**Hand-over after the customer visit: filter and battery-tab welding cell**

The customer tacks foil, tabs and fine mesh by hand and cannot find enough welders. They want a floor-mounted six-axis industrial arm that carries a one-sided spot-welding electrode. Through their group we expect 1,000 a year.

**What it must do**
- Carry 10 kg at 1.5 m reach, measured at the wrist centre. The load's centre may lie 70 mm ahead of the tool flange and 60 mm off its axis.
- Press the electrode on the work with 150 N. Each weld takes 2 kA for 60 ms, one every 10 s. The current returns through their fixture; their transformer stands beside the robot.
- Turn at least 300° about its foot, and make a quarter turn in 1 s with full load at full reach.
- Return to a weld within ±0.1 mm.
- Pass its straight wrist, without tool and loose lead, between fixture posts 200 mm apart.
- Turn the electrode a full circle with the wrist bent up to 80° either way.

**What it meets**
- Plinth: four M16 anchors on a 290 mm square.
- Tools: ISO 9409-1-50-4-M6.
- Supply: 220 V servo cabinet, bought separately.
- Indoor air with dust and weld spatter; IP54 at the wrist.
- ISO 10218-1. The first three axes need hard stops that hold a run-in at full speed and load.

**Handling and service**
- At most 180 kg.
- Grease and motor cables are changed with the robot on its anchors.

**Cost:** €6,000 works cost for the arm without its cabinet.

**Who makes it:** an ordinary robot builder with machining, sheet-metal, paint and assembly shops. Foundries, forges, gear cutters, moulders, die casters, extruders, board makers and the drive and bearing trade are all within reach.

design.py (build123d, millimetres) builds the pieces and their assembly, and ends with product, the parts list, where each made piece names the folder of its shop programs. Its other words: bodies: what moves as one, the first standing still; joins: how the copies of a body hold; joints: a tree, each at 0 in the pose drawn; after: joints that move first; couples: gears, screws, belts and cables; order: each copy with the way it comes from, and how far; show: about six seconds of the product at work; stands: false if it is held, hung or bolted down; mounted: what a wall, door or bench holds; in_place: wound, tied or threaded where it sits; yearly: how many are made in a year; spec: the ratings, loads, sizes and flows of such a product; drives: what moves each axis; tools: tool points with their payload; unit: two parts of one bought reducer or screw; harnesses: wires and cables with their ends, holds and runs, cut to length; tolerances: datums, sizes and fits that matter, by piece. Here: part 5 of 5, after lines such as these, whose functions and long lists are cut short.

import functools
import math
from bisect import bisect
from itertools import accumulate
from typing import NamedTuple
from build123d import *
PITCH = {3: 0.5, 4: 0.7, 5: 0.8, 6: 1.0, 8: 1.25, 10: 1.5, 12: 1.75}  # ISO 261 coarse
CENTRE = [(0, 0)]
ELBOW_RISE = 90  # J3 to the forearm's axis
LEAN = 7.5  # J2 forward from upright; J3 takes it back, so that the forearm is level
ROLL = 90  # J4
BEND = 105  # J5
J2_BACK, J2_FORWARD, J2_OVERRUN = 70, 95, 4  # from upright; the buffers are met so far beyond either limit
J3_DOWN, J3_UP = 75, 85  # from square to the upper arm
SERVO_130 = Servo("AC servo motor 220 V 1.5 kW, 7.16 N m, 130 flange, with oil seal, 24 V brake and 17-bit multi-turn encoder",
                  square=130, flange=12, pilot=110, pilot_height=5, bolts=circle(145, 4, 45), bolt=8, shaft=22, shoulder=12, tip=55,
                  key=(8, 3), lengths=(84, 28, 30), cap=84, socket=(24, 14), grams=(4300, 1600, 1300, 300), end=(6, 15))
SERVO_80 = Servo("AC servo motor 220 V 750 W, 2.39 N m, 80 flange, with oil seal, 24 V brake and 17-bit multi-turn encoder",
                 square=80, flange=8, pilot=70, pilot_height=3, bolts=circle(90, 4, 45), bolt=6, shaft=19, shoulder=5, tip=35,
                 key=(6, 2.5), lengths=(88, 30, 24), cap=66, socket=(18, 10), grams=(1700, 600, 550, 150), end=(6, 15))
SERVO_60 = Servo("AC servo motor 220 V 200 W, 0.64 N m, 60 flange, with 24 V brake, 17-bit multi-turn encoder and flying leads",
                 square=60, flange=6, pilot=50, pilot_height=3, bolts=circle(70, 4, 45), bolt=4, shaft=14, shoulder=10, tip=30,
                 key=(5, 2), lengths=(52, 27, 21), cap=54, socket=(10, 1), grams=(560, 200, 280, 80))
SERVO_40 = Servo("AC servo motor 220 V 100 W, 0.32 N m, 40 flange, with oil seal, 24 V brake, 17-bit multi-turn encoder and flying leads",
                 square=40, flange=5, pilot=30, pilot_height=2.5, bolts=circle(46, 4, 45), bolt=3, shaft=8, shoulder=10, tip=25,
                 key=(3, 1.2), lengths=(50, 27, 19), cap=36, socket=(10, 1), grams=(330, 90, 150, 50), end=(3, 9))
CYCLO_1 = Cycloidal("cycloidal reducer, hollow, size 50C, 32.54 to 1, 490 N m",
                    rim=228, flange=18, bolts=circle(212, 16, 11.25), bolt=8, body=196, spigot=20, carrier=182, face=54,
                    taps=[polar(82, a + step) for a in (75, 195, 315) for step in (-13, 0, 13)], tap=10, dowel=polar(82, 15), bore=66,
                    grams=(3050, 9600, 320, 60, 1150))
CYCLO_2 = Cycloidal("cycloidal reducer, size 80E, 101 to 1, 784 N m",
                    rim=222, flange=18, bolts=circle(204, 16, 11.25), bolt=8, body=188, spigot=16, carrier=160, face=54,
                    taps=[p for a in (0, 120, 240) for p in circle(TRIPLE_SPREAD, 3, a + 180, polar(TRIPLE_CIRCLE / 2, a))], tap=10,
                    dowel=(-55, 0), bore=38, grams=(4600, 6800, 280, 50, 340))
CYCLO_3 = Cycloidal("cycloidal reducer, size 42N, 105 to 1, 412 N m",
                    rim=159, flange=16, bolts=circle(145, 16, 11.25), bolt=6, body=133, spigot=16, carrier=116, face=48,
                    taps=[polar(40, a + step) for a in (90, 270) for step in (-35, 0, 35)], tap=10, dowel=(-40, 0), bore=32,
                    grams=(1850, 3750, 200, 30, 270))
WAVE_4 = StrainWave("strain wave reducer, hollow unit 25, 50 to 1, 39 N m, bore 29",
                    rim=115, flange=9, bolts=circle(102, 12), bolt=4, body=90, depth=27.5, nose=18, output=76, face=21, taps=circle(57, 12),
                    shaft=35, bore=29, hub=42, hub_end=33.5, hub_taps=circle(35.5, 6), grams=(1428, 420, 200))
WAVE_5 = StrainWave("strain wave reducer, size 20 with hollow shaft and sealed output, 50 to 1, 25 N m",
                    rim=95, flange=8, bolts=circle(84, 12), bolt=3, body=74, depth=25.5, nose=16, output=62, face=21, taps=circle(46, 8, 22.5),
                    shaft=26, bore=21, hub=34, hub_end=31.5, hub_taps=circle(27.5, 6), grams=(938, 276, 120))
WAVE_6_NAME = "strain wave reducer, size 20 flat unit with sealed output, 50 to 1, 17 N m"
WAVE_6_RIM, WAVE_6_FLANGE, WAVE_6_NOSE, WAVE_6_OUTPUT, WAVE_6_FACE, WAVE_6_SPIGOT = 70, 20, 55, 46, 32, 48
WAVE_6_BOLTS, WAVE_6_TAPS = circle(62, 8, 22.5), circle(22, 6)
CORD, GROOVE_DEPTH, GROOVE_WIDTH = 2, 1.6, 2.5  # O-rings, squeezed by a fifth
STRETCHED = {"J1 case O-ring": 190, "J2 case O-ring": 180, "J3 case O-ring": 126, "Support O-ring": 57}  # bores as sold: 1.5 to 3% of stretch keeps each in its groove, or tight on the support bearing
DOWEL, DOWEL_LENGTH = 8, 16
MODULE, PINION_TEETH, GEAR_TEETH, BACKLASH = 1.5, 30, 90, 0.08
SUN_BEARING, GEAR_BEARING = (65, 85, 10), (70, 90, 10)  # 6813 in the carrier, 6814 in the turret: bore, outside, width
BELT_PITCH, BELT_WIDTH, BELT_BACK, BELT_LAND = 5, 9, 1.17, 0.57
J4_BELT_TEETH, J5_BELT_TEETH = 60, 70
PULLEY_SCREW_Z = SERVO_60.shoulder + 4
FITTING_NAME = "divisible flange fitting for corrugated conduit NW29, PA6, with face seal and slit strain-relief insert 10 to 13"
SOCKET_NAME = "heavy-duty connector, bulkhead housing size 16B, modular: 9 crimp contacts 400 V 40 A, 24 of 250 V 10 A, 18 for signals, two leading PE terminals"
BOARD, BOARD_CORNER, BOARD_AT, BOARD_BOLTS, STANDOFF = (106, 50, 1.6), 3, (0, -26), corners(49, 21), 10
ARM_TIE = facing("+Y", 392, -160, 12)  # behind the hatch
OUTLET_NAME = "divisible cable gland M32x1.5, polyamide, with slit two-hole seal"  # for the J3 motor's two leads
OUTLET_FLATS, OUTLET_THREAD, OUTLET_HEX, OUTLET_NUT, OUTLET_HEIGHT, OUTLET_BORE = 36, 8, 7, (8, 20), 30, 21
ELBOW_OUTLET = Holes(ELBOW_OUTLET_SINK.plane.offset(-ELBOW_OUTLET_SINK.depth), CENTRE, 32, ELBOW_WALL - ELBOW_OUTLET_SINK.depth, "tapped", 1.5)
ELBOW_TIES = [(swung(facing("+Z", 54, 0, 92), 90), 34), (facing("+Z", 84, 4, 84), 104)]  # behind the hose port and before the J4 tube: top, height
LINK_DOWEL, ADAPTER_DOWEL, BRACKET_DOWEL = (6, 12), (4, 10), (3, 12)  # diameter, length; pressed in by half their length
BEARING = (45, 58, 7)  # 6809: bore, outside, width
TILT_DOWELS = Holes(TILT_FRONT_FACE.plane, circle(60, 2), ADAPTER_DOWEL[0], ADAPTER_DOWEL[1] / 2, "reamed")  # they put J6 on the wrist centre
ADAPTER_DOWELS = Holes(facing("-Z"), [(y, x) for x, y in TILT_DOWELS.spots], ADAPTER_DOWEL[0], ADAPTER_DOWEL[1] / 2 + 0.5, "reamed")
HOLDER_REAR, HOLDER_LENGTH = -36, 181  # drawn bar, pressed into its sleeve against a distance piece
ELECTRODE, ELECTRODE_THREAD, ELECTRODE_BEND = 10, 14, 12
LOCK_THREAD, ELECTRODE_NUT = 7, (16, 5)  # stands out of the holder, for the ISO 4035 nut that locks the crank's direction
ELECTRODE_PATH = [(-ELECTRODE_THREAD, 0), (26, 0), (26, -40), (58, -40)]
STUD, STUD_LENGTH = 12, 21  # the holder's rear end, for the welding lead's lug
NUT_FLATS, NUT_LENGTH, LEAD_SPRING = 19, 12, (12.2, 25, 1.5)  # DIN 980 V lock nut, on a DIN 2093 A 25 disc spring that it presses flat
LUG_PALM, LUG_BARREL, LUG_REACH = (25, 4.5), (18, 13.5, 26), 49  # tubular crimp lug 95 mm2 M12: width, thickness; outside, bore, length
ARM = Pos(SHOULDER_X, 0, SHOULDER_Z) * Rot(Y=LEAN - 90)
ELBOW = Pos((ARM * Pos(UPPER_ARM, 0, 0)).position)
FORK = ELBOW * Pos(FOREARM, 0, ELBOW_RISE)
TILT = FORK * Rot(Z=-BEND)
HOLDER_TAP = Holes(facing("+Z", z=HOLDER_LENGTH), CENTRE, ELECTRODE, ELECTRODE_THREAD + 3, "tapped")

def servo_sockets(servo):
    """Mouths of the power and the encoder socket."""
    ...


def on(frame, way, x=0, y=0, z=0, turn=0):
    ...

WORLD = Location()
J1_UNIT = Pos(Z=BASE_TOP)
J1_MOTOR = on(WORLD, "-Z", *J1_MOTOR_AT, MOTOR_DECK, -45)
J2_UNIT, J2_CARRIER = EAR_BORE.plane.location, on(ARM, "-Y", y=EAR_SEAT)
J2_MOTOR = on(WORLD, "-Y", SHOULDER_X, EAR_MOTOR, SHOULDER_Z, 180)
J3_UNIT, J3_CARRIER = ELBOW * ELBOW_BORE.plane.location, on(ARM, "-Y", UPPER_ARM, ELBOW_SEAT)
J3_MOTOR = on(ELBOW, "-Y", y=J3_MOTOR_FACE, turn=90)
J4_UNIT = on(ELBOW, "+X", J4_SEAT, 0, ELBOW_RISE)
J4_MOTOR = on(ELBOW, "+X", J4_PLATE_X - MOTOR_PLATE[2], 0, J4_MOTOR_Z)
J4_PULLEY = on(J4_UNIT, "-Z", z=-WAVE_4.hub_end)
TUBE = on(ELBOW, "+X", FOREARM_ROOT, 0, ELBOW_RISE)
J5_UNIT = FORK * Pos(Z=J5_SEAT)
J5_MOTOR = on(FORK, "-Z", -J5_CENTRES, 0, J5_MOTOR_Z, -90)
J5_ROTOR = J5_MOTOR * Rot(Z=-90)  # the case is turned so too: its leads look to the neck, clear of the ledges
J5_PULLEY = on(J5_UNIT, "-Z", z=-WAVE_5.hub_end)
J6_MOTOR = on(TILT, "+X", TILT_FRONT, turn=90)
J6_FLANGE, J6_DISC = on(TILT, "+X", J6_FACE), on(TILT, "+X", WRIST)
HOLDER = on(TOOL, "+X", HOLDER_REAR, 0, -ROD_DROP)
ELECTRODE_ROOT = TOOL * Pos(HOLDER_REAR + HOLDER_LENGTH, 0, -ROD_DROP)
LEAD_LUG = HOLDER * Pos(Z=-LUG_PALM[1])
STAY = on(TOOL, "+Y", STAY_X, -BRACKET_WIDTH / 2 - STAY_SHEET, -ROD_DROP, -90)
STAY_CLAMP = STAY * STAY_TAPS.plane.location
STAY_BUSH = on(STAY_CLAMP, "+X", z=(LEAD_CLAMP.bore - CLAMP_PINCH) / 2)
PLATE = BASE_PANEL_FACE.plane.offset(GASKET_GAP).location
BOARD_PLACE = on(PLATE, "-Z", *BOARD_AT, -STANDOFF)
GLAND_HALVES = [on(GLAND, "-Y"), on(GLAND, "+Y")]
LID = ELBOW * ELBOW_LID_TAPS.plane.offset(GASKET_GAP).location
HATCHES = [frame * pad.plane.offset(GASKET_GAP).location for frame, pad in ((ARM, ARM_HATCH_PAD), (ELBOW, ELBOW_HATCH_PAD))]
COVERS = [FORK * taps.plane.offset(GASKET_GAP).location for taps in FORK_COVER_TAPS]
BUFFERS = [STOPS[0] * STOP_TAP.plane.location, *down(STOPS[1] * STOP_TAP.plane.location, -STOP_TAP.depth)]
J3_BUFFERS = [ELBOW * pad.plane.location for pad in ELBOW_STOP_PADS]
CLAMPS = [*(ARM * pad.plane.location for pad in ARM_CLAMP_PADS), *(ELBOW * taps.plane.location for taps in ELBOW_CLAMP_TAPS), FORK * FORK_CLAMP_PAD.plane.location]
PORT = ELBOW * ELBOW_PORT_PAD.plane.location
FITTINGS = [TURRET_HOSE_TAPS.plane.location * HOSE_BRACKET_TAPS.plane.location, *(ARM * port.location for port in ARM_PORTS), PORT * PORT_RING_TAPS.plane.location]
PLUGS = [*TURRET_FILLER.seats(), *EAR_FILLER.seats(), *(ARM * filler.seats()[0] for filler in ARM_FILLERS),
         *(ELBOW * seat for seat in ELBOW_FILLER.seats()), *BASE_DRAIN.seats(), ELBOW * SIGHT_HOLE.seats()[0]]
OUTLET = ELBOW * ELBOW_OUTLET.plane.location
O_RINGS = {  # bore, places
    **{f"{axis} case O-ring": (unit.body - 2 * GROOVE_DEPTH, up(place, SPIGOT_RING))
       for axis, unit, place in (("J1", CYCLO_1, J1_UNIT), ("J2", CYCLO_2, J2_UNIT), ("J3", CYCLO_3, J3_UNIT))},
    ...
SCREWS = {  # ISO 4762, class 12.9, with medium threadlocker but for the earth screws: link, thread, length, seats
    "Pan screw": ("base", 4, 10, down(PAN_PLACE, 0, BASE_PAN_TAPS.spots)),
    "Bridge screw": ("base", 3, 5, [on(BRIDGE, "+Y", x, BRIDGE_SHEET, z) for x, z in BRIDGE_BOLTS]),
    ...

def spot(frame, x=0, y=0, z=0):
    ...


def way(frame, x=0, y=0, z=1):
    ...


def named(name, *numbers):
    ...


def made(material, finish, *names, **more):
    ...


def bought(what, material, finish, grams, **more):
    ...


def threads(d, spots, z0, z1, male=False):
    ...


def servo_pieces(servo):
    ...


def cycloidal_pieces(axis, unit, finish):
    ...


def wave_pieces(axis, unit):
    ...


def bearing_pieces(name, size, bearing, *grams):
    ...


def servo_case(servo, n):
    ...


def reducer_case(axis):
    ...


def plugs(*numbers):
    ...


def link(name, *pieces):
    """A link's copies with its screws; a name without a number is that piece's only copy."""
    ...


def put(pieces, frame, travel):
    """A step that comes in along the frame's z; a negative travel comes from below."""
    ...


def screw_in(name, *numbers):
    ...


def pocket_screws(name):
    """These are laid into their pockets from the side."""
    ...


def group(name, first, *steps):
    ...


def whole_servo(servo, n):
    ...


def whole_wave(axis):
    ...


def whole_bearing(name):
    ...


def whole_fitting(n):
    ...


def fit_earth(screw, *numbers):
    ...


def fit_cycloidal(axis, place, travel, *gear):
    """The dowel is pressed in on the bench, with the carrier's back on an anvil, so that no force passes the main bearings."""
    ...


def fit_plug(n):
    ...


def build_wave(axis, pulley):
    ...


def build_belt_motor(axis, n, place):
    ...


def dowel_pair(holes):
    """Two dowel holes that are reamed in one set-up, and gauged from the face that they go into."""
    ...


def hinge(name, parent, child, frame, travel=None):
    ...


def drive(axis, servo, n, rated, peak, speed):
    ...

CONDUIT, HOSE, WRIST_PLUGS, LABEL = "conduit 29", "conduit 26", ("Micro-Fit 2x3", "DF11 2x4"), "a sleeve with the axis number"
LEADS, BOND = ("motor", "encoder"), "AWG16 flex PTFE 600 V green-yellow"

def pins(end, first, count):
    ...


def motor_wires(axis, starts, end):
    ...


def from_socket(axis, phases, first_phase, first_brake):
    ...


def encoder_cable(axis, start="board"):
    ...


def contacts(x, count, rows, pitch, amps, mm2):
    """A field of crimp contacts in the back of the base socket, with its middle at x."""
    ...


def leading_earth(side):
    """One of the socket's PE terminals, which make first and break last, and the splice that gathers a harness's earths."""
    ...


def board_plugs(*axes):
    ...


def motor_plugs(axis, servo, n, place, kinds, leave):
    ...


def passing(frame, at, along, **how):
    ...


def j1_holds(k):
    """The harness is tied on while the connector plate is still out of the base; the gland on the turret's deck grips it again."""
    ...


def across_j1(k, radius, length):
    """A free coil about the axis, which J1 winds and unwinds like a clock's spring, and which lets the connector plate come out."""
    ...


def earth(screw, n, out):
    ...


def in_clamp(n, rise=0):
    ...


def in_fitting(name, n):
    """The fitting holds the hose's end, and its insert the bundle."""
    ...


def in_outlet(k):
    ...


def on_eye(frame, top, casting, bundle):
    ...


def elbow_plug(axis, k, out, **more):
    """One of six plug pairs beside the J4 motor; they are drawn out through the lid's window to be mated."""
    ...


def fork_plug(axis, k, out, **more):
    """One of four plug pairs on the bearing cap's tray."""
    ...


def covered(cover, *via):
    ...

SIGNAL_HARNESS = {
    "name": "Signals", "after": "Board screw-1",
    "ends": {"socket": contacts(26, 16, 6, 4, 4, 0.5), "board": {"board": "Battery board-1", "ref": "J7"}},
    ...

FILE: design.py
SHOULDER_HARNESS = {
    "name": "Shoulder", "after": "Connector gasket-1",
    "ends": {"power": contacts(-26, 6, 3, 8, 40, 6), "socket": contacts(-14, 4, 4, 4.6, 10, 2.5), **leading_earth(-1), **board_plugs(1, 2),
             "earth": earth("Earth screw-1", 1, [0, 0, -1]),
             **motor_plugs(1, SERVO_130, 1, J1_MOTOR, ("M23 6", "M12 8"), [0, 0, 1]), **motor_plugs(2, SERVO_130, 2, J2_MOTOR, ("M23 6", "M12 8"), [0, 0, 1])},
    "holds": {**j1_holds(0), "split": passing(WORLD, (-16, -8, 420), (0, 0.3, 1))},
    "runs": [["power", 95, "bridge"], ["socket", 95, "bridge"], ["PE", 42, "earths", 58, "bridge"], ["board 1", 130, "bridge"], ["board 2", 125, "bridge"],
             ["earth", 190, [-110, -40, 70], [-140, -30, 60], "bridge"], across_j1(0, 63, 900), covered("sleeve", "gland", 110, "split"),
             covered("sleeve", "split", 195, "motor 1"), ["split", 185, "encoder 1"], covered("sleeve", "split", 190, "motor 2"), ["split", 250, "encoder 2"]],
    "wires": [*from_socket(1, "power", 1, 1), *from_socket(2, "power", 4, 3), *(["PE", "earths.1", end, "AWG14 green-yellow"] for end in ("PE.1", "earth.1"))],
    "cables": [encoder_cable(1), encoder_cable(2)],
}

ARM_HARNESS = {
    "name": "Arm", "after": "Connector gasket-1",
    "ends": {"power": contacts(-6, 3, 3, 8, 40, 6), "socket": contacts(9, 17, 6, 4.6, 10, 2.5), **leading_earth(1), **board_plugs(3, 4, 5, 6),
             "earth": earth("Arm earth screw-1", 2, way(ARM, 1, 0, 0)), "elbow earth": earth("Elbow earth screw-1", 3, [0, 1, 0]),
             **motor_plugs(3, SERVO_80, 1, J3_MOTOR, ("M17 6", "M12 8"), [1, 0, 0]),
             **{f"{name} {axis}": elbow_plug(axis, k, 1) for axis in (4, 5, 6) for k, name in enumerate(LEADS)}},
    "holds": {**j1_holds(1), **in_fitting("deck", 1), **in_fitting("shoulder", 2), **in_fitting("arm", 3), **in_fitting("port", 4),
              "hatch": on_eye(ARM, ARM_TIE, "Upper arm-1", 13), "elbow": on_eye(ELBOW, ELBOW_TIES[0][0], "Elbow housing-1", 12),
              **{f"{name} outlet": in_outlet(k) for k, name in enumerate(LEADS)}},
    "runs": [["power", 100, "bridge"], ["socket", 95, "bridge"], ["PE", 42, "earths", 60, "bridge"],
             ["board 3", 130, "bridge"], ["board 4", 125, "bridge"], ["board 5", 135, "bridge"], ["board 6", 125, "bridge"],
             across_j1(1, 89, 1020), covered("sleeve", "gland", 115, "deck grip"), ["deck grip", 18, "deck"],
             covered(HOSE, "deck", 275, [75, -138, 344], [107, -146, 365], [132, -142, 394], [155, -120, 466], "shoulder"), ["shoulder", 18, "shoulder grip"],
             covered("braid", "shoulder grip", 305, "hatch", 185, "arm grip"), ["hatch", 75, "earth"], ["arm grip", 18, "arm"],
             covered(HOSE, "arm", 290, spot(ELBOW, -10, -155, 50), spot(ELBOW, 20, -130, 130), "port"), ["port", 18, "port grip"], covered("braid", "port grip", 70, "elbow"),
             covered("sleeve", "elbow", 95, "motor outlet", 65, "motor 3"), ["elbow", 95, "encoder outlet", 105, "encoder 3"], ["elbow", 70, "elbow earth"],
             *(["elbow", length + 10 * (axis - 4), f"{name} {axis}"] for axis in (4, 5, 6) for name, length in zip(LEADS, (115, 130)))],
    "wires": [*from_socket(3, "power", 1, 1), *(wire for axis in (4, 5, 6) for wire in from_socket(axis, "socket", 5 * axis - 17, 5 * axis - 14)),
              *(["PE", "earths.1", end, BOND] for end in ("PE.1", "earth.1", "elbow earth.1"))],
    "cables": [encoder_cable(axis) for axis in (3, 4, 5, 6)],
}

WRIST_HARNESS = {
    "name": "Wrist", "after": "Fork screw-4",
    "ends": {**{f"elbow {name} {axis}": elbow_plug(axis, k, -1, mates=f"Arm.{name} {axis}") for axis in (5, 6) for k, name in enumerate(LEADS)},
             **{f"{name} {axis}": fork_plug(axis, k, 1) for axis in (5, 6) for k, name in enumerate(LEADS)},
             "elbow earth": earth("Elbow earth screw-2", 4, [0, -1, 0]), "earth": earth("Fork earth screw-1", 5, way(FORK, -1, -1, 0))},
    "holds": {"elbow": on_eye(ELBOW, ELBOW_TIES[1][0], "Elbow housing-1", 9), "fork": passing(FORK, (-116, 0, 55.5), (1, 0, 0), tie="Bearing cap-1")},
    "runs": [*([f"elbow {name} {axis}", length, "elbow"] for axis in (5, 6) for name, length in zip(LEADS, (118, 150))), ["elbow earth", 95, "elbow"],
             covered("braid", "elbow", 545, spot(ELBOW, 125, 0, ELBOW_RISE), spot(FORK, -190), "fork"),
             *(["fork", length, f"{name} {axis}"] for axis in (5, 6) for name, length in zip(LEADS, (56, 110))), ["fork", 75, "earth"]],
    "wires": [*(wire for axis in (5, 6) for wire in motor_wires(axis, pins(f"elbow motor {axis}", 1, 6), f"motor {axis}")), ["PE", "elbow earth.1", "earth.1", BOND]],
    "cables": [encoder_cable(axis, "elbow encoder") for axis in (5, 6)],
}


def flying_lead(axis, k, plug, out, *route, **holds):
    """A motor's own power (k = 0) or encoder lead, from its plug to the motor."""
    servo, n, place, after = {4: (SERVO_60, 1, J4_MOTOR, "J4 plate screw-1"), 5: (SERVO_60, 2, J5_ROTOR, "J5 plate screw-1"), 6: (SERVO_40, 1, J6_MOTOR, "J6 adapter screw-1")}[axis]
    mouth = place * servo_sockets(servo)[k].location
    unit = {"on": servo_case(servo, n)[2 * k], "by": "lead", "at": spot(mouth, z=2), "out": out, "row": list(Vector(way(mouth)).cross(Vector(out))), "pitch": 1.2}
    signals = [[net, f"plug.{a}", f"unit.{b}", f"AWG28 PTFE {colour}", amps] for net, a, b, colour, amps in encoder_cable(axis)["cores"]]
    return {"name": f"J{axis} {LEADS[k]} lead", "after": after, "ends": {"plug": plug, "unit": unit}, "holds": holds,
            "runs": [covered("twisted", "plug", *route, "unit")], "wires": signals if k else motor_wires(axis, pins("plug", 1, 6), "unit")}


def j6_lead(k, side, *lengths):
    return flying_lead(6, k, fork_plug(6, k, -1, mates=f"Wrist.{LEADS[k]} 6"), way(TILT, -side, 0, 0),
                       lengths[0], "cap", lengths[1], spot(FORK, -6, 2 * side, 60), spot(FORK, 0, 2 * side, 32),
                       cap=passing(FORK, (-62 + 6 * side, 2.5 * side - 3, 53), (1, 0, 0), tie="Bearing cap-1"))


MOTOR_LEADS = [*(flying_lead(4, k, elbow_plug(4, k, -1, mates=f"Arm.{LEADS[k]} 4"), [0, 0, -1], length) for k, length in enumerate((90, 70))),
               *(flying_lead(5, k, fork_plug(5, k, -1, mates=f"Wrist.{LEADS[k]} 5"), [0, 1, 0], length) for k, length in enumerate((120, 90))),
               j6_lead(0, 1, 65, 109), j6_lead(1, -1, 60, 132)]

WRIST_EARTH = {
    "name": "Wrist earth", "after": "Wrist earth screw-1",
    "ends": {"fork": earth("Fork earth screw-2", 6, way(FORK, -1, 0.3, 0)), "tilt": earth("Wrist earth screw-1", 7, way(TILT, 0, -1, 0.35))},
    "holds": {"cap": passing(FORK, (-46, 5, 52.5), (1, 0, 0), tie="Bearing cap-1")},
    "runs": [covered("twisted", "fork", 50, "cap", 135, spot(FORK, -6, 5, 60), spot(FORK, 4, 0, 32), "tilt")],
    "wires": [["PE", "fork.1", "tilt.1", "AWG22 flex PTFE green-yellow"]] * 3,  # fine cores, since J5 twists them
}

WRIST_LOOP = [(-100, 110, -5), (-50, 200, -30), (50, 210, -60), (140, 80, -90), (145, -70, -110)]  # round the fork's nose; J6 winds it alike either way

WELDING_LEAD = {
    "name": "Welding lead", "after": "Bracket screw-1",
    "ends": {"transformer": {"by": "open", "body": "base", "at": [260, -690, 800], "out": [0, 0.3, -1]},  # beside the robot, after a hanging loop that J1 draws round the base
             "holder": {"on": "Electrode holder-1", "drawn": "Lead lug-1", "by": "ring M12", "at": spot(LEAD_LUG, LUG_REACH, 0, LUG_BARREL[0] / 2), "out": way(LEAD_LUG, 1, 0, 0),
                        "amps": 300, "mm2": 96}},
    "holds": {**{f"clamp {n}": in_clamp(n, 0.15 * (n == 1)) for n in range(1, 6)}, "stay": passing(STAY_BUSH, (0, 0, 0), (0, 0, 1), by="Lead bush-1")},
    "runs": [covered(CONDUIT, "transformer", 1500, [130, -640, 400], [0, -480, 160], [68, -275, 200], [131, -210, 258],
                     [173, -185, 386], "clamp 1", 382, "clamp 2", 495, spot(ELBOW, -22, -185, 74),
                     spot(ELBOW, -45, -100, 170), spot(ELBOW, -35, -25, 210), "clamp 3", 60, "clamp 4"),  # arches wide enough for J3's whole range
             covered(CONDUIT, "clamp 4", 570, spot(FORK, -450, 95, 85), spot(FORK, -320, 140, 10), "clamp 5"),
             covered("sleeve", "clamp 5", 880, *(spot(FORK, *point) for point in WRIST_LOOP), "stay", 36, "holder")],
    "wires": [["WELD", "transformer.1", "holder.1", "16 mm2 flex black", 27]] * 6,
}

RED = "#d0222f paint"

product = {
    "name": "Six-axis industrial welding arm, 10 kg, 1.5 m",
    "yearly": 1000,
    "pieces": {
        **made("cast iron", "black paint", "Base"),
        **made("cast iron", RED, "Turret"),
        **made("aluminium A356", RED, "Upper arm", "Elbow housing", "Forearm", "Fork", "Tilt housing"),  # the foundry treats these to T6 before they are milled
        **made("aluminium A356", "black paint", "Wiring cover", "Belt cover"),
        **made("aluminium 5052-H32", RED, "Arm hatch", "Belt hatch"),
        **made("aluminium 5052-H32", "black paint", "Elbow lid"),
        **made("aluminium 6061-T6", "black paint", "J4 collar"),
        **made("aluminium 6061-T6", "aluminium", "Port ring", "J4 pulley", "J5 pulley", "Tool disc", "Tool bracket"),
        **made("steel C45", "bright steel", "J1 guard tube", "J4 flange", "Trunnion"),
        **made("steel C45", "blackened steel", "J6 adapter", "Tool flange", "Stop block"),
        **made("alloy steel 42CrMo4", "blackened steel", "Stop pin"),
        **made("case-hardening steel 16MnCr5", "bright steel", "J1 pinion", "J1 centre gear"),  # flanks are honed after hardening too
        **made("mild steel S235", "zinc steel", "Base pan", "Tie bridge", "Connector plate", "Motor plate", "Bearing cap", "Gland bracket", "Gland plate", "Hose bracket"),
        **made("mild steel S235", "black paint", "Lead stay"),
        **made("steel DC01", "zinc steel", "Loom clamp", "Lead clamp"),
        **made("acetal (POM)", "white plastic", "J4 guard tube"),
        **made("phenolic laminate", "#6b4226 plastic", "Insulating sleeve"),
        **made("rubber NBR", "black rubber", "Connector gasket", "Elbow gasket", "Cover gasket", "Arm hatch gasket", "Belt hatch gasket", "Cable gland", "Lead bush"),
        **made("TPU", "#c2b23a plastic", "Stop buffer", "J1 buffer", "J3 buffer"),  # 55 Shore D
        **made("copper", "copper", "Electrode holder", threads=threads(ELECTRODE, CENTRE, HOLDER_LENGTH, HOLDER_LENGTH - HOLDER_TAP.depth)),
        **made("copper", "copper", "Electrode", threads=[{"male": True, "d": ELECTRODE, "pitch": PITCH[ELECTRODE], "from": [-ELECTRODE_THREAD, 0, 0], "to": [LOCK_THREAD, 0, 0]}]),  # CuCrZr
        **made("FR4", "green plastic", "Battery board"),
        **servo_pieces(SERVO_130), **servo_pieces(SERVO_80), **servo_pieces(SERVO_60), **servo_pieces(SERVO_40),
        **cycloidal_pieces("J1", CYCLO_1, "bright steel"), **cycloidal_pieces("J2", CYCLO_2, "blackened steel"), **cycloidal_pieces("J3", CYCLO_3, "bright steel"),
        **wave_pieces("J4", WAVE_4), **wave_pieces("J5", WAVE_5),
        "J6 reducer housing": bought(WAVE_6_NAME, "alloy steel", "grey steel", 380),
        "J6 reducer output": bought(WAVE_6_NAME, "bearing steel", "bright steel", 200, threads=threads(4, WAVE_6_TAPS, WAVE_6_FACE, WAVE_6_FACE - 8)),
        "J6 wave generator": bought(WAVE_6_NAME, "alloy steel", "bright steel", 70),
        "Motor pulley": bought("timing pulley HTD 5M, 25 teeth, 9 mm belt, bore 14, keyway", "aluminium 6061", "aluminium", 40,
                               threads=[{"male": False, "d": 4, "pitch": PITCH[4], "from": [9.3, 0, PULLEY_SCREW_Z], "to": [15, 0, PULLEY_SCREW_Z]}]),
        **{f"{axis} belt": bought(f"timing belt round-tooth 5 mm, 9 wide, endless, {teeth * BELT_PITCH} long, {teeth} teeth", "rubber", "black rubber", 10, flexible=True)
           for axis, teeth in (("J4", J4_BELT_TEETH), ("J5", J5_BELT_TEETH))},
        **bearing_pieces("Support", "6809-2RS", BEARING, 26, 14), **bearing_pieces("Sun", "6813 open", SUN_BEARING, 85, 41),
        **bearing_pieces("Gear", "6814 open", GEAR_BEARING, 90, 44),
        "Guard tube seal": bought("rotary shaft seal 45 x 62 x 8, type AS with dust lip, nbr", "rubber NBR", "black rubber", 25),
        "Hose fitting": bought(FITTING_NAME, "PA6", "black plastic", 22),
        "Hose insert": bought(FITTING_NAME, "rubber NBR", "black rubber", 3),

        "Outlet gland": bought(OUTLET_NAME, "PA6", "black plastic", 26,
                               threads=[{"male": True, "d": ELBOW_OUTLET.d, "pitch": ELBOW_OUTLET.pitch, "from": [0, 0, 0], "to": [0, 0, -OUTLET_THREAD]}]),
        "Outlet seal": bought(OUTLET_NAME, "rubber NBR", "black rubber", 11),
        "Base socket": bought(SOCKET_NAME, "aluminium", "grey paint", 150),
        "Socket insert": bought(SOCKET_NAME, "PC", "grey plastic", 110),
        "Board standoff": bought("hexagon standoff M3 x 10, stud 4", "brass", "brass", 2, threads=threads(3, CENTRE, 0, -4, True) + threads(3, CENTRE, STANDOFF, STANDOFF - 6)),
        "Pinion washer": bought("shaft end washer 6.6 x 32 x 3", "steel C45", "blackened steel", 18),
        "J6 input washer": bought("shaft end washer 3.4 x 12 x 1.5", "steel C45", "blackened steel", 1.2),
        "Earth lock washer": bought("serrated lock washer DIN6798 A4.3", "spring steel", "zinc steel", 0.11),
        "Lead lug": bought("tubular crimp cable lug 95 mm2, M12, barrel 18 x 13.5 x 26", "copper", "copper", 55),
        "Lead disc spring": bought("disc spring washer DIN2093 A 25, 25 x 12.2 x 1.5", "stainless spring steel 301", "bright steel", 4.4),
        "Lead nut": bought("all-metal lock nut DIN980 V M12, copper plated", "steel C45", "copper", 18, threads=threads(STUD, CENTRE, NUT_LENGTH, 0)),
        "Grease plug": bought("screw plug DIN908 M10x1, steel, hexagon socket 5", "mild steel S235", "zinc steel", 7,
                              threads=[{"male": True, "d": 10, "pitch": 1, "from": [0, 0, 0], "to": [0, 0, -8]}]),
        "Carrier dowel": {"bought": f"ISO2338 {DOWEL}x{DOWEL_LENGTH}"},
        **{f"{name} dowel": {"bought": f"ISO2338 {d}x{length}"} for name, (d, length) in (("Forearm", LINK_DOWEL), ("Adapter", ADAPTER_DOWEL), ("Bracket", BRACKET_DOWEL))},
        "Hub washer": bought("washer ISO7092 M10, 300 HV", "alloy steel", "zinc steel", 2.1),
        "Plate washer": {"bought": "ISO7089 M5", "finish": "zinc steel"},
        "Plug washer": bought("copper washer DIN7603 A 10 x 14 x 1", "copper", "copper", 0.65),
        "Wave washer": bought("wave spring washer with gap, 52 x 57.4 x 0.6, four waves, free height 3", "spring steel", "blackened steel", 2.1, flexible=True),
        "Electrode lock nut": {"bought": "ISO4035 M10", "material": "phosphor bronze", "finish": "copper"},
        "Tool dowel": {"bought": "ISO2338 6x12"},
        "Pulley set screw": {"bought": "ISO4026 M4x5"},
        **{name: {"bought": f"ORING {STRETCHED.get(name, inside):g}x{CORD}", "material": "rubber NBR"} for name, (inside, _) in O_RINGS.items()},
        **{name: {"bought": f"ISO4762 M{d}x{length}", "finish": "blackened steel" if name == "J1 case screw" else "zinc steel"} for name, (_, d, length, _) in SCREWS.items()},
    },
    "bodies": {
        **link("base", "Base"),
        **link("turret", "Turret", "J1 reducer carrier", "Carrier dowel-1", "Turret O-ring", "Guard tube seal", *servo_case(SERVO_130, 1), *servo_case(SERVO_130, 2),
               *named("Servo 130 O-ring", 1, 2), *reducer_case("J2"), "J2 case O-ring", *named("Stop block", 1, 2, 3), *named("Stop buffer", 1, 2),
               *plugs(1, 2, 3), "Hose bracket", *whole_fitting(1), *named("Cable gland", 1, 2), "Gland bracket", "Gland plate", "Sun bearing outer ring", "Gear bearing outer ring"),
        **link("upper arm", "Upper arm", "J2 reducer carrier", "J3 reducer carrier", *named("Hub O-ring", 1, 2), *named("Carrier dowel", 2, 3),
               "Arm hatch", "Arm hatch gasket", *whole_fitting(2), *whole_fitting(3), *named("Loom clamp", 1, 2), *plugs(4, 5), *named("Hub washer", *range(1, 16)), "Earth lock washer-2"),
        **link("elbow", "Elbow housing", *reducer_case("J3"), "J3 case O-ring", *servo_case(SERVO_80, 1), "Servo 80 O-ring", *plugs(6, 7, 9), "Elbow gasket",
               "Elbow lid", "Port ring", *whole_fitting(4), "Outlet gland", "Outlet seal", *named("Loom clamp", 3, 4), *servo_case(SERVO_60, 1), "Motor plate-1", "J4 belt", "J4 collar",
               "J4 reducer housing", "Belt hatch", "Belt hatch gasket", *named("J3 buffer", 1, 2), *named("Earth lock washer", 3, 4), *named("Plate washer", 1, 2, 3, 4)),
        **link("forearm", "Forearm", "J4 reducer output", "J4 flange", "J4 guard tube", "Fork", *servo_case(SERVO_60, 2), "Motor plate-2", "J5 belt",
               "J5 reducer housing", "Support bearing outer ring", "Support O-ring", "Wave washer", "Bearing cap", *named("Cover gasket", 1, 2), "Wiring cover", "Belt cover", "Loom clamp-5",
               *named("Forearm dowel", 1, 2), *named("Earth lock washer", 5, 6), *named("Plate washer", 5, 6, 7, 8)),
        **link("wrist", "Tilt housing", "J5 reducer output", "Trunnion", "Support bearing inner ring", *servo_case(SERVO_40, 1), "J6 adapter", "J6 reducer housing",
               "Servo 40 O-ring", "J6 case O-ring", *named("Adapter dowel", 1, 2), "Earth lock washer-7"),
        **link("tool", "Tool flange", "J6 reducer output", "Tool dowel", "Tool disc", "Tool bracket", "Insulating sleeve", "Electrode holder", "Lead nut", "Electrode",
               "Electrode lock nut", *named("Bracket dowel", 1, 2), "Lead lug", "Lead disc spring", "Lead stay", "Lead bush", "Lead clamp"),
        **link("J1 input", "J1 input gear", "J1 centre gear", "Sun bearing inner ring", "Gear bearing inner ring"),
        **link("J1 rotor", "Servo 130 rotor-1", "J1 pinion", "Pinion washer"),
        **link("J2 rotor", "Servo 130 rotor-2", "J2 input gear"),
        **link("J3 rotor", "Servo 80 rotor", "J3 input gear"),
        **link("J4 input", "J4 wave generator", "J4 pulley"),
        **link("J4 rotor", "Servo 60 rotor-1", "Motor pulley-1", "Pulley set screw-1"),
        **link("J5 input", "J5 wave generator", "J5 pulley"),
        **link("J5 rotor", "Servo 60 rotor-2", "Motor pulley-2", "Pulley set screw-2"),
        **link("J6 rotor", "Servo 40 rotor", "J6 wave generator", "J6 input washer"),
    },
    "joins": [  # the seal and the small dowels are sold oversize, and drawn at their nominal size
        ["J1 guard tube-1", "Base-1", "press"],
        ["Stop pin-1", "Base-1", "press"],
        ["J1 buffer-1", "Stop pin-1", "press"],
        ["Guard tube seal-1", "Turret-1", "press"],
        ["Tool dowel-1", "Tool flange-1", "press"],
        ["Forearm dowel-1", "J4 flange-1", "press"],
        ["Forearm dowel-2", "Forearm-1", "press"],
        *([dowel, "Tilt housing-1", "press"] for dowel in named("Adapter dowel", 1, 2)),
        *([dowel, "Tool disc-1", "press"] for dowel in named("Bracket dowel", 1, 2)),
        *([f"Carrier dowel-{n}", f"J{n} reducer carrier-1", "press"] for n in (1, 2, 3)),
        ["Sun bearing inner ring-1", "J1 input gear-1", "press"],
        ["Gear bearing inner ring-1", "J1 centre gear-1", "press"],
        ["Support bearing inner ring-1", "Trunnion-1", "press"],
        ["Insulating sleeve-1", "Tool bracket-1", "clamp"],
        ["Electrode holder-1", "Insulating sleeve-1", "press"],
    ],
    "joints": [
        hinge("J1", "base", "turret", J1_UNIT, [-165, 165]),
        hinge("J2", "turret", "upper arm", on(ARM, "+Y"), [-J2_BACK - LEAN, J2_FORWARD - LEAN]),
        hinge("J3", "upper arm", "elbow", J3_UNIT, [-J3_DOWN - LEAN, J3_UP - LEAN]),
        hinge("J4", "elbow", "forearm", J4_UNIT, [ROLL - 180, ROLL + 180]),
        hinge("J5", "forearm", "wrist", FORK, [BEND - 115, BEND + 115]),
        # This tool's tail turns all round, 15 clear of the fork, with the wrist bent up to 90 degrees either way. Beyond that the controller bars
        # J6 from -175 to -20 (J5 under 15) and from -10 to 150 (J5 over 195), and the same sectors a turn further on.
        {**hinge("J6", "wrist", "tool", J6_FLANGE, [-360, 360]), "after": {"J5": BEND}},
        hinge("J1 input", "turret", "J1 input", J1_UNIT),
        hinge("J1 rotor", "turret", "J1 rotor", J1_MOTOR * Rot(X=180)),
        hinge("J2 rotor", "turret", "J2 rotor", J2_MOTOR * Rot(X=180)),
        hinge("J3 rotor", "elbow", "J3 rotor", J3_MOTOR),
        hinge("J4 input", "elbow", "J4 input", J4_UNIT),
        hinge("J4 rotor", "elbow", "J4 rotor", J4_MOTOR),
        hinge("J5 input", "forearm", "J5 input", J5_UNIT),
        hinge("J5 rotor", "forearm", "J5 rotor", J5_MOTOR * Rot(X=180)),
        hinge("J6 rotor", "wrist", "J6 rotor", J6_MOTOR),
    ],
    "couples": [
        {"follows": "J1 input", "drive": "J1", "ratio": 31.54, "between": ["J1 input gear-1", "J1 reducer carrier-1"], "unit": True},  # seen from the turret
        {"follows": "J1 rotor", "drive": "J1 input", "ratio": -GEAR_TEETH / PINION_TEETH, "between": ["J1 pinion-1", "J1 centre gear-1"]},
        {"follows": "J2 rotor", "drive": "J2", "ratio": 101, "between": ["J2 input gear-1", "J2 reducer carrier-1"], "unit": True},
        {"follows": "J3 rotor", "drive": "J3", "ratio": -105, "between": ["J3 input gear-1", "J3 reducer carrier-1"], "unit": True},
        {"follows": "J4 input", "drive": "J4", "ratio": -50, "between": ["J4 wave generator-1", "J4 reducer output-1"], "unit": True},
        {"follows": "J4 rotor", "drive": "J4 input", "between": ["Motor pulley-1", "J4 pulley-1"], "belt": "J4 belt-1"},
        {"follows": "J5 input", "drive": "J5", "ratio": -50, "between": ["J5 wave generator-1", "J5 reducer output-1"], "unit": True},
        {"follows": "J5 rotor", "drive": "J5 input", "between": ["Motor pulley-2", "J5 pulley-1"], "belt": "J5 belt-1"},
        {"follows": "J6 rotor", "drive": "J6", "ratio": -50, "between": ["J6 wave generator-1", "J6 reducer output-1"], "unit": True},
    ],
    "drives": [  # the lesser of what the motor gives through the gearing and what the reducer bears
        drive("J1", SERVO_130, 1, 490, 1225, 190),
        drive("J2", SERVO_130, 2, 578, 1730, 173),
        drive("J3", SERVO_80, 1, 200, 600, 223),
        drive("J4", SERVO_60, 1, 35, 98, 250),
        drive("J5", SERVO_60, 2, 25, 56, 270),
        drive("J6", SERVO_40, 1, 11, 33, 336),
    ],
    "tools": [{"on": "Tool flange-1", "at": spot(J6_DISC), "payload_kg": 10}],
    "harnesses": [SIGNAL_HARNESS, SHOULDER_HARNESS, ARM_HARNESS, WRIST_HARNESS, *MOTOR_LEADS, WRIST_EARTH, WELDING_LEAD],
    "order": [
        {"put": ["Base-1"]},
        put("Base pan-1", WORLD, -20), screw_in("Pan screw"), *fit_earth("Earth screw", 1),
        put("J1 guard tube-1", WORLD, 60),
        *fit_cycloidal("J1", J1_UNIT, 150),
        group("centre gear", "J1 input gear-1", put(whole_bearing("Sun"), WORLD, -80), put("J1 centre gear-1", WORLD, 20), screw_in("Centre gear screw"),
              put(whole_bearing("Gear"), WORLD, 20)),
        put("@centre gear", WORLD, 140),
        put("Stop pin-1", WORLD, 90), put("J1 buffer-1", WORLD, 40),
        group("turret", "Turret-1", put("Guard tube seal-1", WORLD, -80), put("Turret O-ring-1", WORLD, -10), put("Stop block-3", WORLD, -20), screw_in("Stop block screw", 5, 6)),
        put("@turret", WORLD, 100), screw_in("Turret screw"),
        group("J1 motor", whole_servo(SERVO_130, 1), put("J1 pinion-1", J1_MOTOR, 50),
              put("Pinion washer-1", J1_MOTOR, 10), screw_in("Pinion screw")),
        put("Servo 130 O-ring-1", WORLD, 10), put("@J1 motor", J1_MOTOR, -280), screw_in("J1 motor screw"),
        *fit_cycloidal("J2", J2_UNIT, 200, "J2 input gear-1"),
        put("Servo 130 O-ring-2", J2_MOTOR, -10), put(whole_servo(SERVO_130, 2), J2_MOTOR, -100), screw_in("J2 motor screw"), screw_in("J2 input screw"),
        *(step for n in (1, 2) for step in (
            group(f"stop {n}", f"Stop block-{n}", put(f"Stop buffer-{n}", BUFFERS[n - 1], 10), screw_in("J2 buffer screw", n)),
            put(f"@stop {n}", J2_UNIT, 40))),
        screw_in("Stop block screw", 1, 2, 3, 4),
        group("upper arm", "Upper arm-1", put(named("Hub O-ring", 1, 2), J2_UNIT, -25), *fit_earth("Arm earth screw", 2)),
        put("@upper arm", J2_UNIT, 160), put(named("Hub washer", *range(1, 10)), J2_UNIT, 20), screw_in("Shoulder screw"),
        group("elbow", "Elbow housing-1",
              *fit_cycloidal("J3", J3_UNIT, 100, "J3 input gear-1"),
              put("Servo 80 O-ring-1", J3_MOTOR, -60), put(whole_servo(SERVO_80, 1), J3_MOTOR, -110), screw_in("J3 motor screw"), screw_in("J3 input screw"),
              put("J4 collar-1", J4_UNIT, 20),
              build_wave("J4", J4_PULLEY), put("@J4 reducer", J4_UNIT, 120), screw_in("J4 case screw"),
              build_belt_motor("J4", 1, J4_MOTOR), put("@J4 motor", J4_MOTOR, -160), put(named("Plate washer", 1, 2, 3, 4), J4_MOTOR, -20), screw_in("J4 plate screw"),
              put("J4 flange-1", J4_UNIT, 30), screw_in("J4 flange screw"), put("J4 guard tube-1", J4_UNIT, 130), screw_in("Guard tube screw"),
              put("Port ring-1", PORT, 30), screw_in("Port ring screw"), *fit_earth("Elbow earth screw", 3, 4),
              *(step for n in (1, 2) for step in (put(f"J3 buffer-{n}", J3_BUFFERS[n - 1], 20), screw_in("J3 buffer screw", n)))),
        put("@elbow", J3_UNIT, -60), put(named("Hub washer", *range(10, 16)), J3_UNIT, 20), screw_in("Elbow screw"),
        group("wrist", "Fork-1",
              {"put": ["Tilt housing-1"], "from": [1, 0, 0], "travel": 140},
              build_wave("J5", J5_PULLEY), put("@J5 reducer", FORK, -60), screw_in("J5 case screw"), screw_in("Tilt housing screw"),
              put("Trunnion-1", FORK, 40), screw_in("Trunnion screw"),
              {"put": ["Support O-ring-1"], "in_place": "opened"},  # pressed into its groove, just under the seat's mouth
              put(whole_bearing("Support"), FORK, 30),
              put("Wave washer-1", FORK, 30), put("Bearing cap-1", FORK, 30), screw_in("Bearing cap screw"),
              *fit_earth("Fork earth screw", 5, 6), *fit_earth("Wrist earth screw", 7),
              group("J6 drive", "J6 adapter-1", put("Servo 40 O-ring-1", J6_MOTOR, -10), put(whole_servo(SERVO_40, 1), J6_MOTOR, -40), screw_in("J6 motor screw"),
                    put("J6 wave generator-1", J6_MOTOR, 30), put("J6 input washer-1", J6_MOTOR, 10), screw_in("J6 input screw"),
                    put("J6 case O-ring-1", J6_MOTOR, 20), put(whole_wave("J6")[:2], J6_MOTOR, 30), screw_in("J6 case screw"),
                    put("Tool flange-1", J6_MOTOR, 10), screw_in("Tool flange screw")),
              put(named("Adapter dowel", 1, 2), J6_MOTOR, 15), put("@J6 drive", J6_MOTOR, 120), screw_in("J6 adapter screw")),
        put("Forearm dowel-1", TUBE, 15), put("Forearm-1", TUBE, 20), *pocket_screws("Forearm screw"),
        put("Forearm dowel-2", TUBE, 15), put("@wrist", TUBE, 20), *pocket_screws("Fork screw"),
        group("connector plate", "Connector plate-1", put(["Base socket-1", "Socket insert-1"], PLATE, 30), screw_in("Socket screw"),
              put(named("Board standoff", 1, 2, 3, 4), BOARD_PLACE, 10), put("Battery board-1", BOARD_PLACE, 20), screw_in("Board screw"),
              put("Tie bridge-1", BOARD_PLACE, 20), screw_in("Bridge screw")),
        put("Connector gasket-1", PLATE, 10), put("@connector plate", PLATE, 50), screw_in("Connector plate screw"),
        build_belt_motor("J5", 2, J5_MOTOR), put("@J5 motor", J5_MOTOR, 130), put(named("Plate washer", 5, 6, 7, 8), J5_MOTOR, 20), screw_in("J5 plate screw"),
        group("gland", "Cable gland-1", put("Cable gland-2", GLAND_HALVES[1], 20), put("Gland plate-1", GLAND_HALVES[1], 20)),
        {"put": ["@gland"], "path": [[0, 0, 14], [0, -18, 0], [24, -16, 0], [0, -120, 0]]},
        {"put": ["Gland bracket-1"], "path": [[0, -8, 0], [28, 0, 0], [0, -110, 0]]}, screw_in("Gland screw"), screw_in("Gland bracket screw"),
        put("Hose bracket-1", WORLD, 20), screw_in("Hose bracket screw"),
        *(put(whole_fitting(k + 1), fitting, 27) for k, fitting in enumerate(FITTINGS)),
        screw_in("Deck fitting screw"), screw_in("Arm fitting screw", 1, 2), screw_in("Arm fitting screw", 3, 4), screw_in("Port fitting screw"),
        put(["Outlet gland-1", "Outlet seal-1"], OUTLET, 20),
        put("Arm hatch gasket-1", HATCHES[0], 20), put("Arm hatch-1", HATCHES[0], 20), screw_in("Hatch screw"),
        put("Belt hatch gasket-1", HATCHES[1], 20), put("Belt hatch-1", HATCHES[1], 20), screw_in("Belt hatch screw"),
        put("Elbow gasket-1", LID, 10), put("Elbow lid-1", LID, 10), screw_in("Elbow lid screw"),
        put("Cover gasket-1", COVERS[0], 20), put("Wiring cover-1", COVERS[0], 20), screw_in("Wiring cover screw"),
        put("Cover gasket-2", COVERS[1], 30), put("Belt cover-1", COVERS[1], 30), screw_in("Belt cover screw"),
        *(step for n in range(1, len(PLUGS) + 1) for step in fit_plug(n)),
        put("Tool dowel-1", J6_DISC, 15), put("Tool disc-1", J6_DISC, 15), screw_in("Tool disc screw"), put(named("Bracket dowel", 1, 2), J6_DISC, 15),
        group("holder", "Electrode holder-1", put("Insulating sleeve-1", HOLDER, 160)),
        group("electrode", "Electrode-1", put("Electrode lock nut-1", HOLDER, -22)),
        group("tool", "Tool bracket-1", put("Lead stay-1", STAY, -120), screw_in("Stay screw"), put("@holder", HOLDER, 160), screw_in("Pinch screw"), put("@electrode", HOLDER, 20),
              *(put(f"Lead {piece}-1", HOLDER, -25) for piece in ("lug", "disc spring", "nut")),
              put("Lead bush-1", STAY_CLAMP, 10), put("Lead clamp-1", STAY_CLAMP, 30), screw_in("Lead clamp screw")),
        put("@tool", J6_DISC, 30), screw_in("Bracket screw"),
        put("Loom clamp-5", CLAMPS[4], 50), screw_in("Fork clamp screw"),
        put(named("Loom clamp", 1, 2), CLAMPS[0], 50), screw_in("Arm clamp screw"),
        put(named("Loom clamp", 3, 4), CLAMPS[2], 50), screw_in("Elbow clamp screw"),
    ],
    "show": [
        {"move": {"J1": 20, "J2": 22, "J3": 5, "J4": 90, "J5": 32, "J6": 90}, "seconds": 1.5},
        {"move": {"J2": 25, "J3": 3, "J5": 37}, "seconds": 0.5},
        {"move": {"J2": 22, "J3": 5, "J5": 32}, "seconds": 0.4},
        {"move": {"J1": -20, "J6": 130}, "seconds": 0.8},
        {"move": {"J2": 25, "J3": 3, "J5": 37}, "seconds": 0.5},
        {"move": {"J1": -35, "J2": -10, "J3": -15, "J4": 45, "J5": 120, "J6": 45}, "seconds": 1.3},
        {"move": {"J1": 0, "J2": 0, "J3": 0, "J4": 0, "J5": 0, "J6": 0}, "seconds": 1.2},
    ],
    "tolerances": {"Tilt housing": dowel_pair(TILT_DOWELS), "J6 adapter": dowel_pair(ADAPTER_DOWELS)},
    "stands": False,
    "mounted": ["Base-1"],
    "spec": {"grams": 151500,
             "volts": 220, "mates": [["Tool flange-1", "PCD 50"]],
             "loads": [{"on": "Electrode-1", "newtons": 150, "way": way(HOLDER, z=-1), "at": spot(ELECTRODE_ROOT, ELECTRODE_PATH[-1][0], 0, ELECTRODE_PATH[-1][1])},
                       {"on": "Tool flange-1", "newtons": 300, "way": [0, 0, -1], "at": spot(J6_DISC)}]},  # the welding force; the payload at 3 g
}
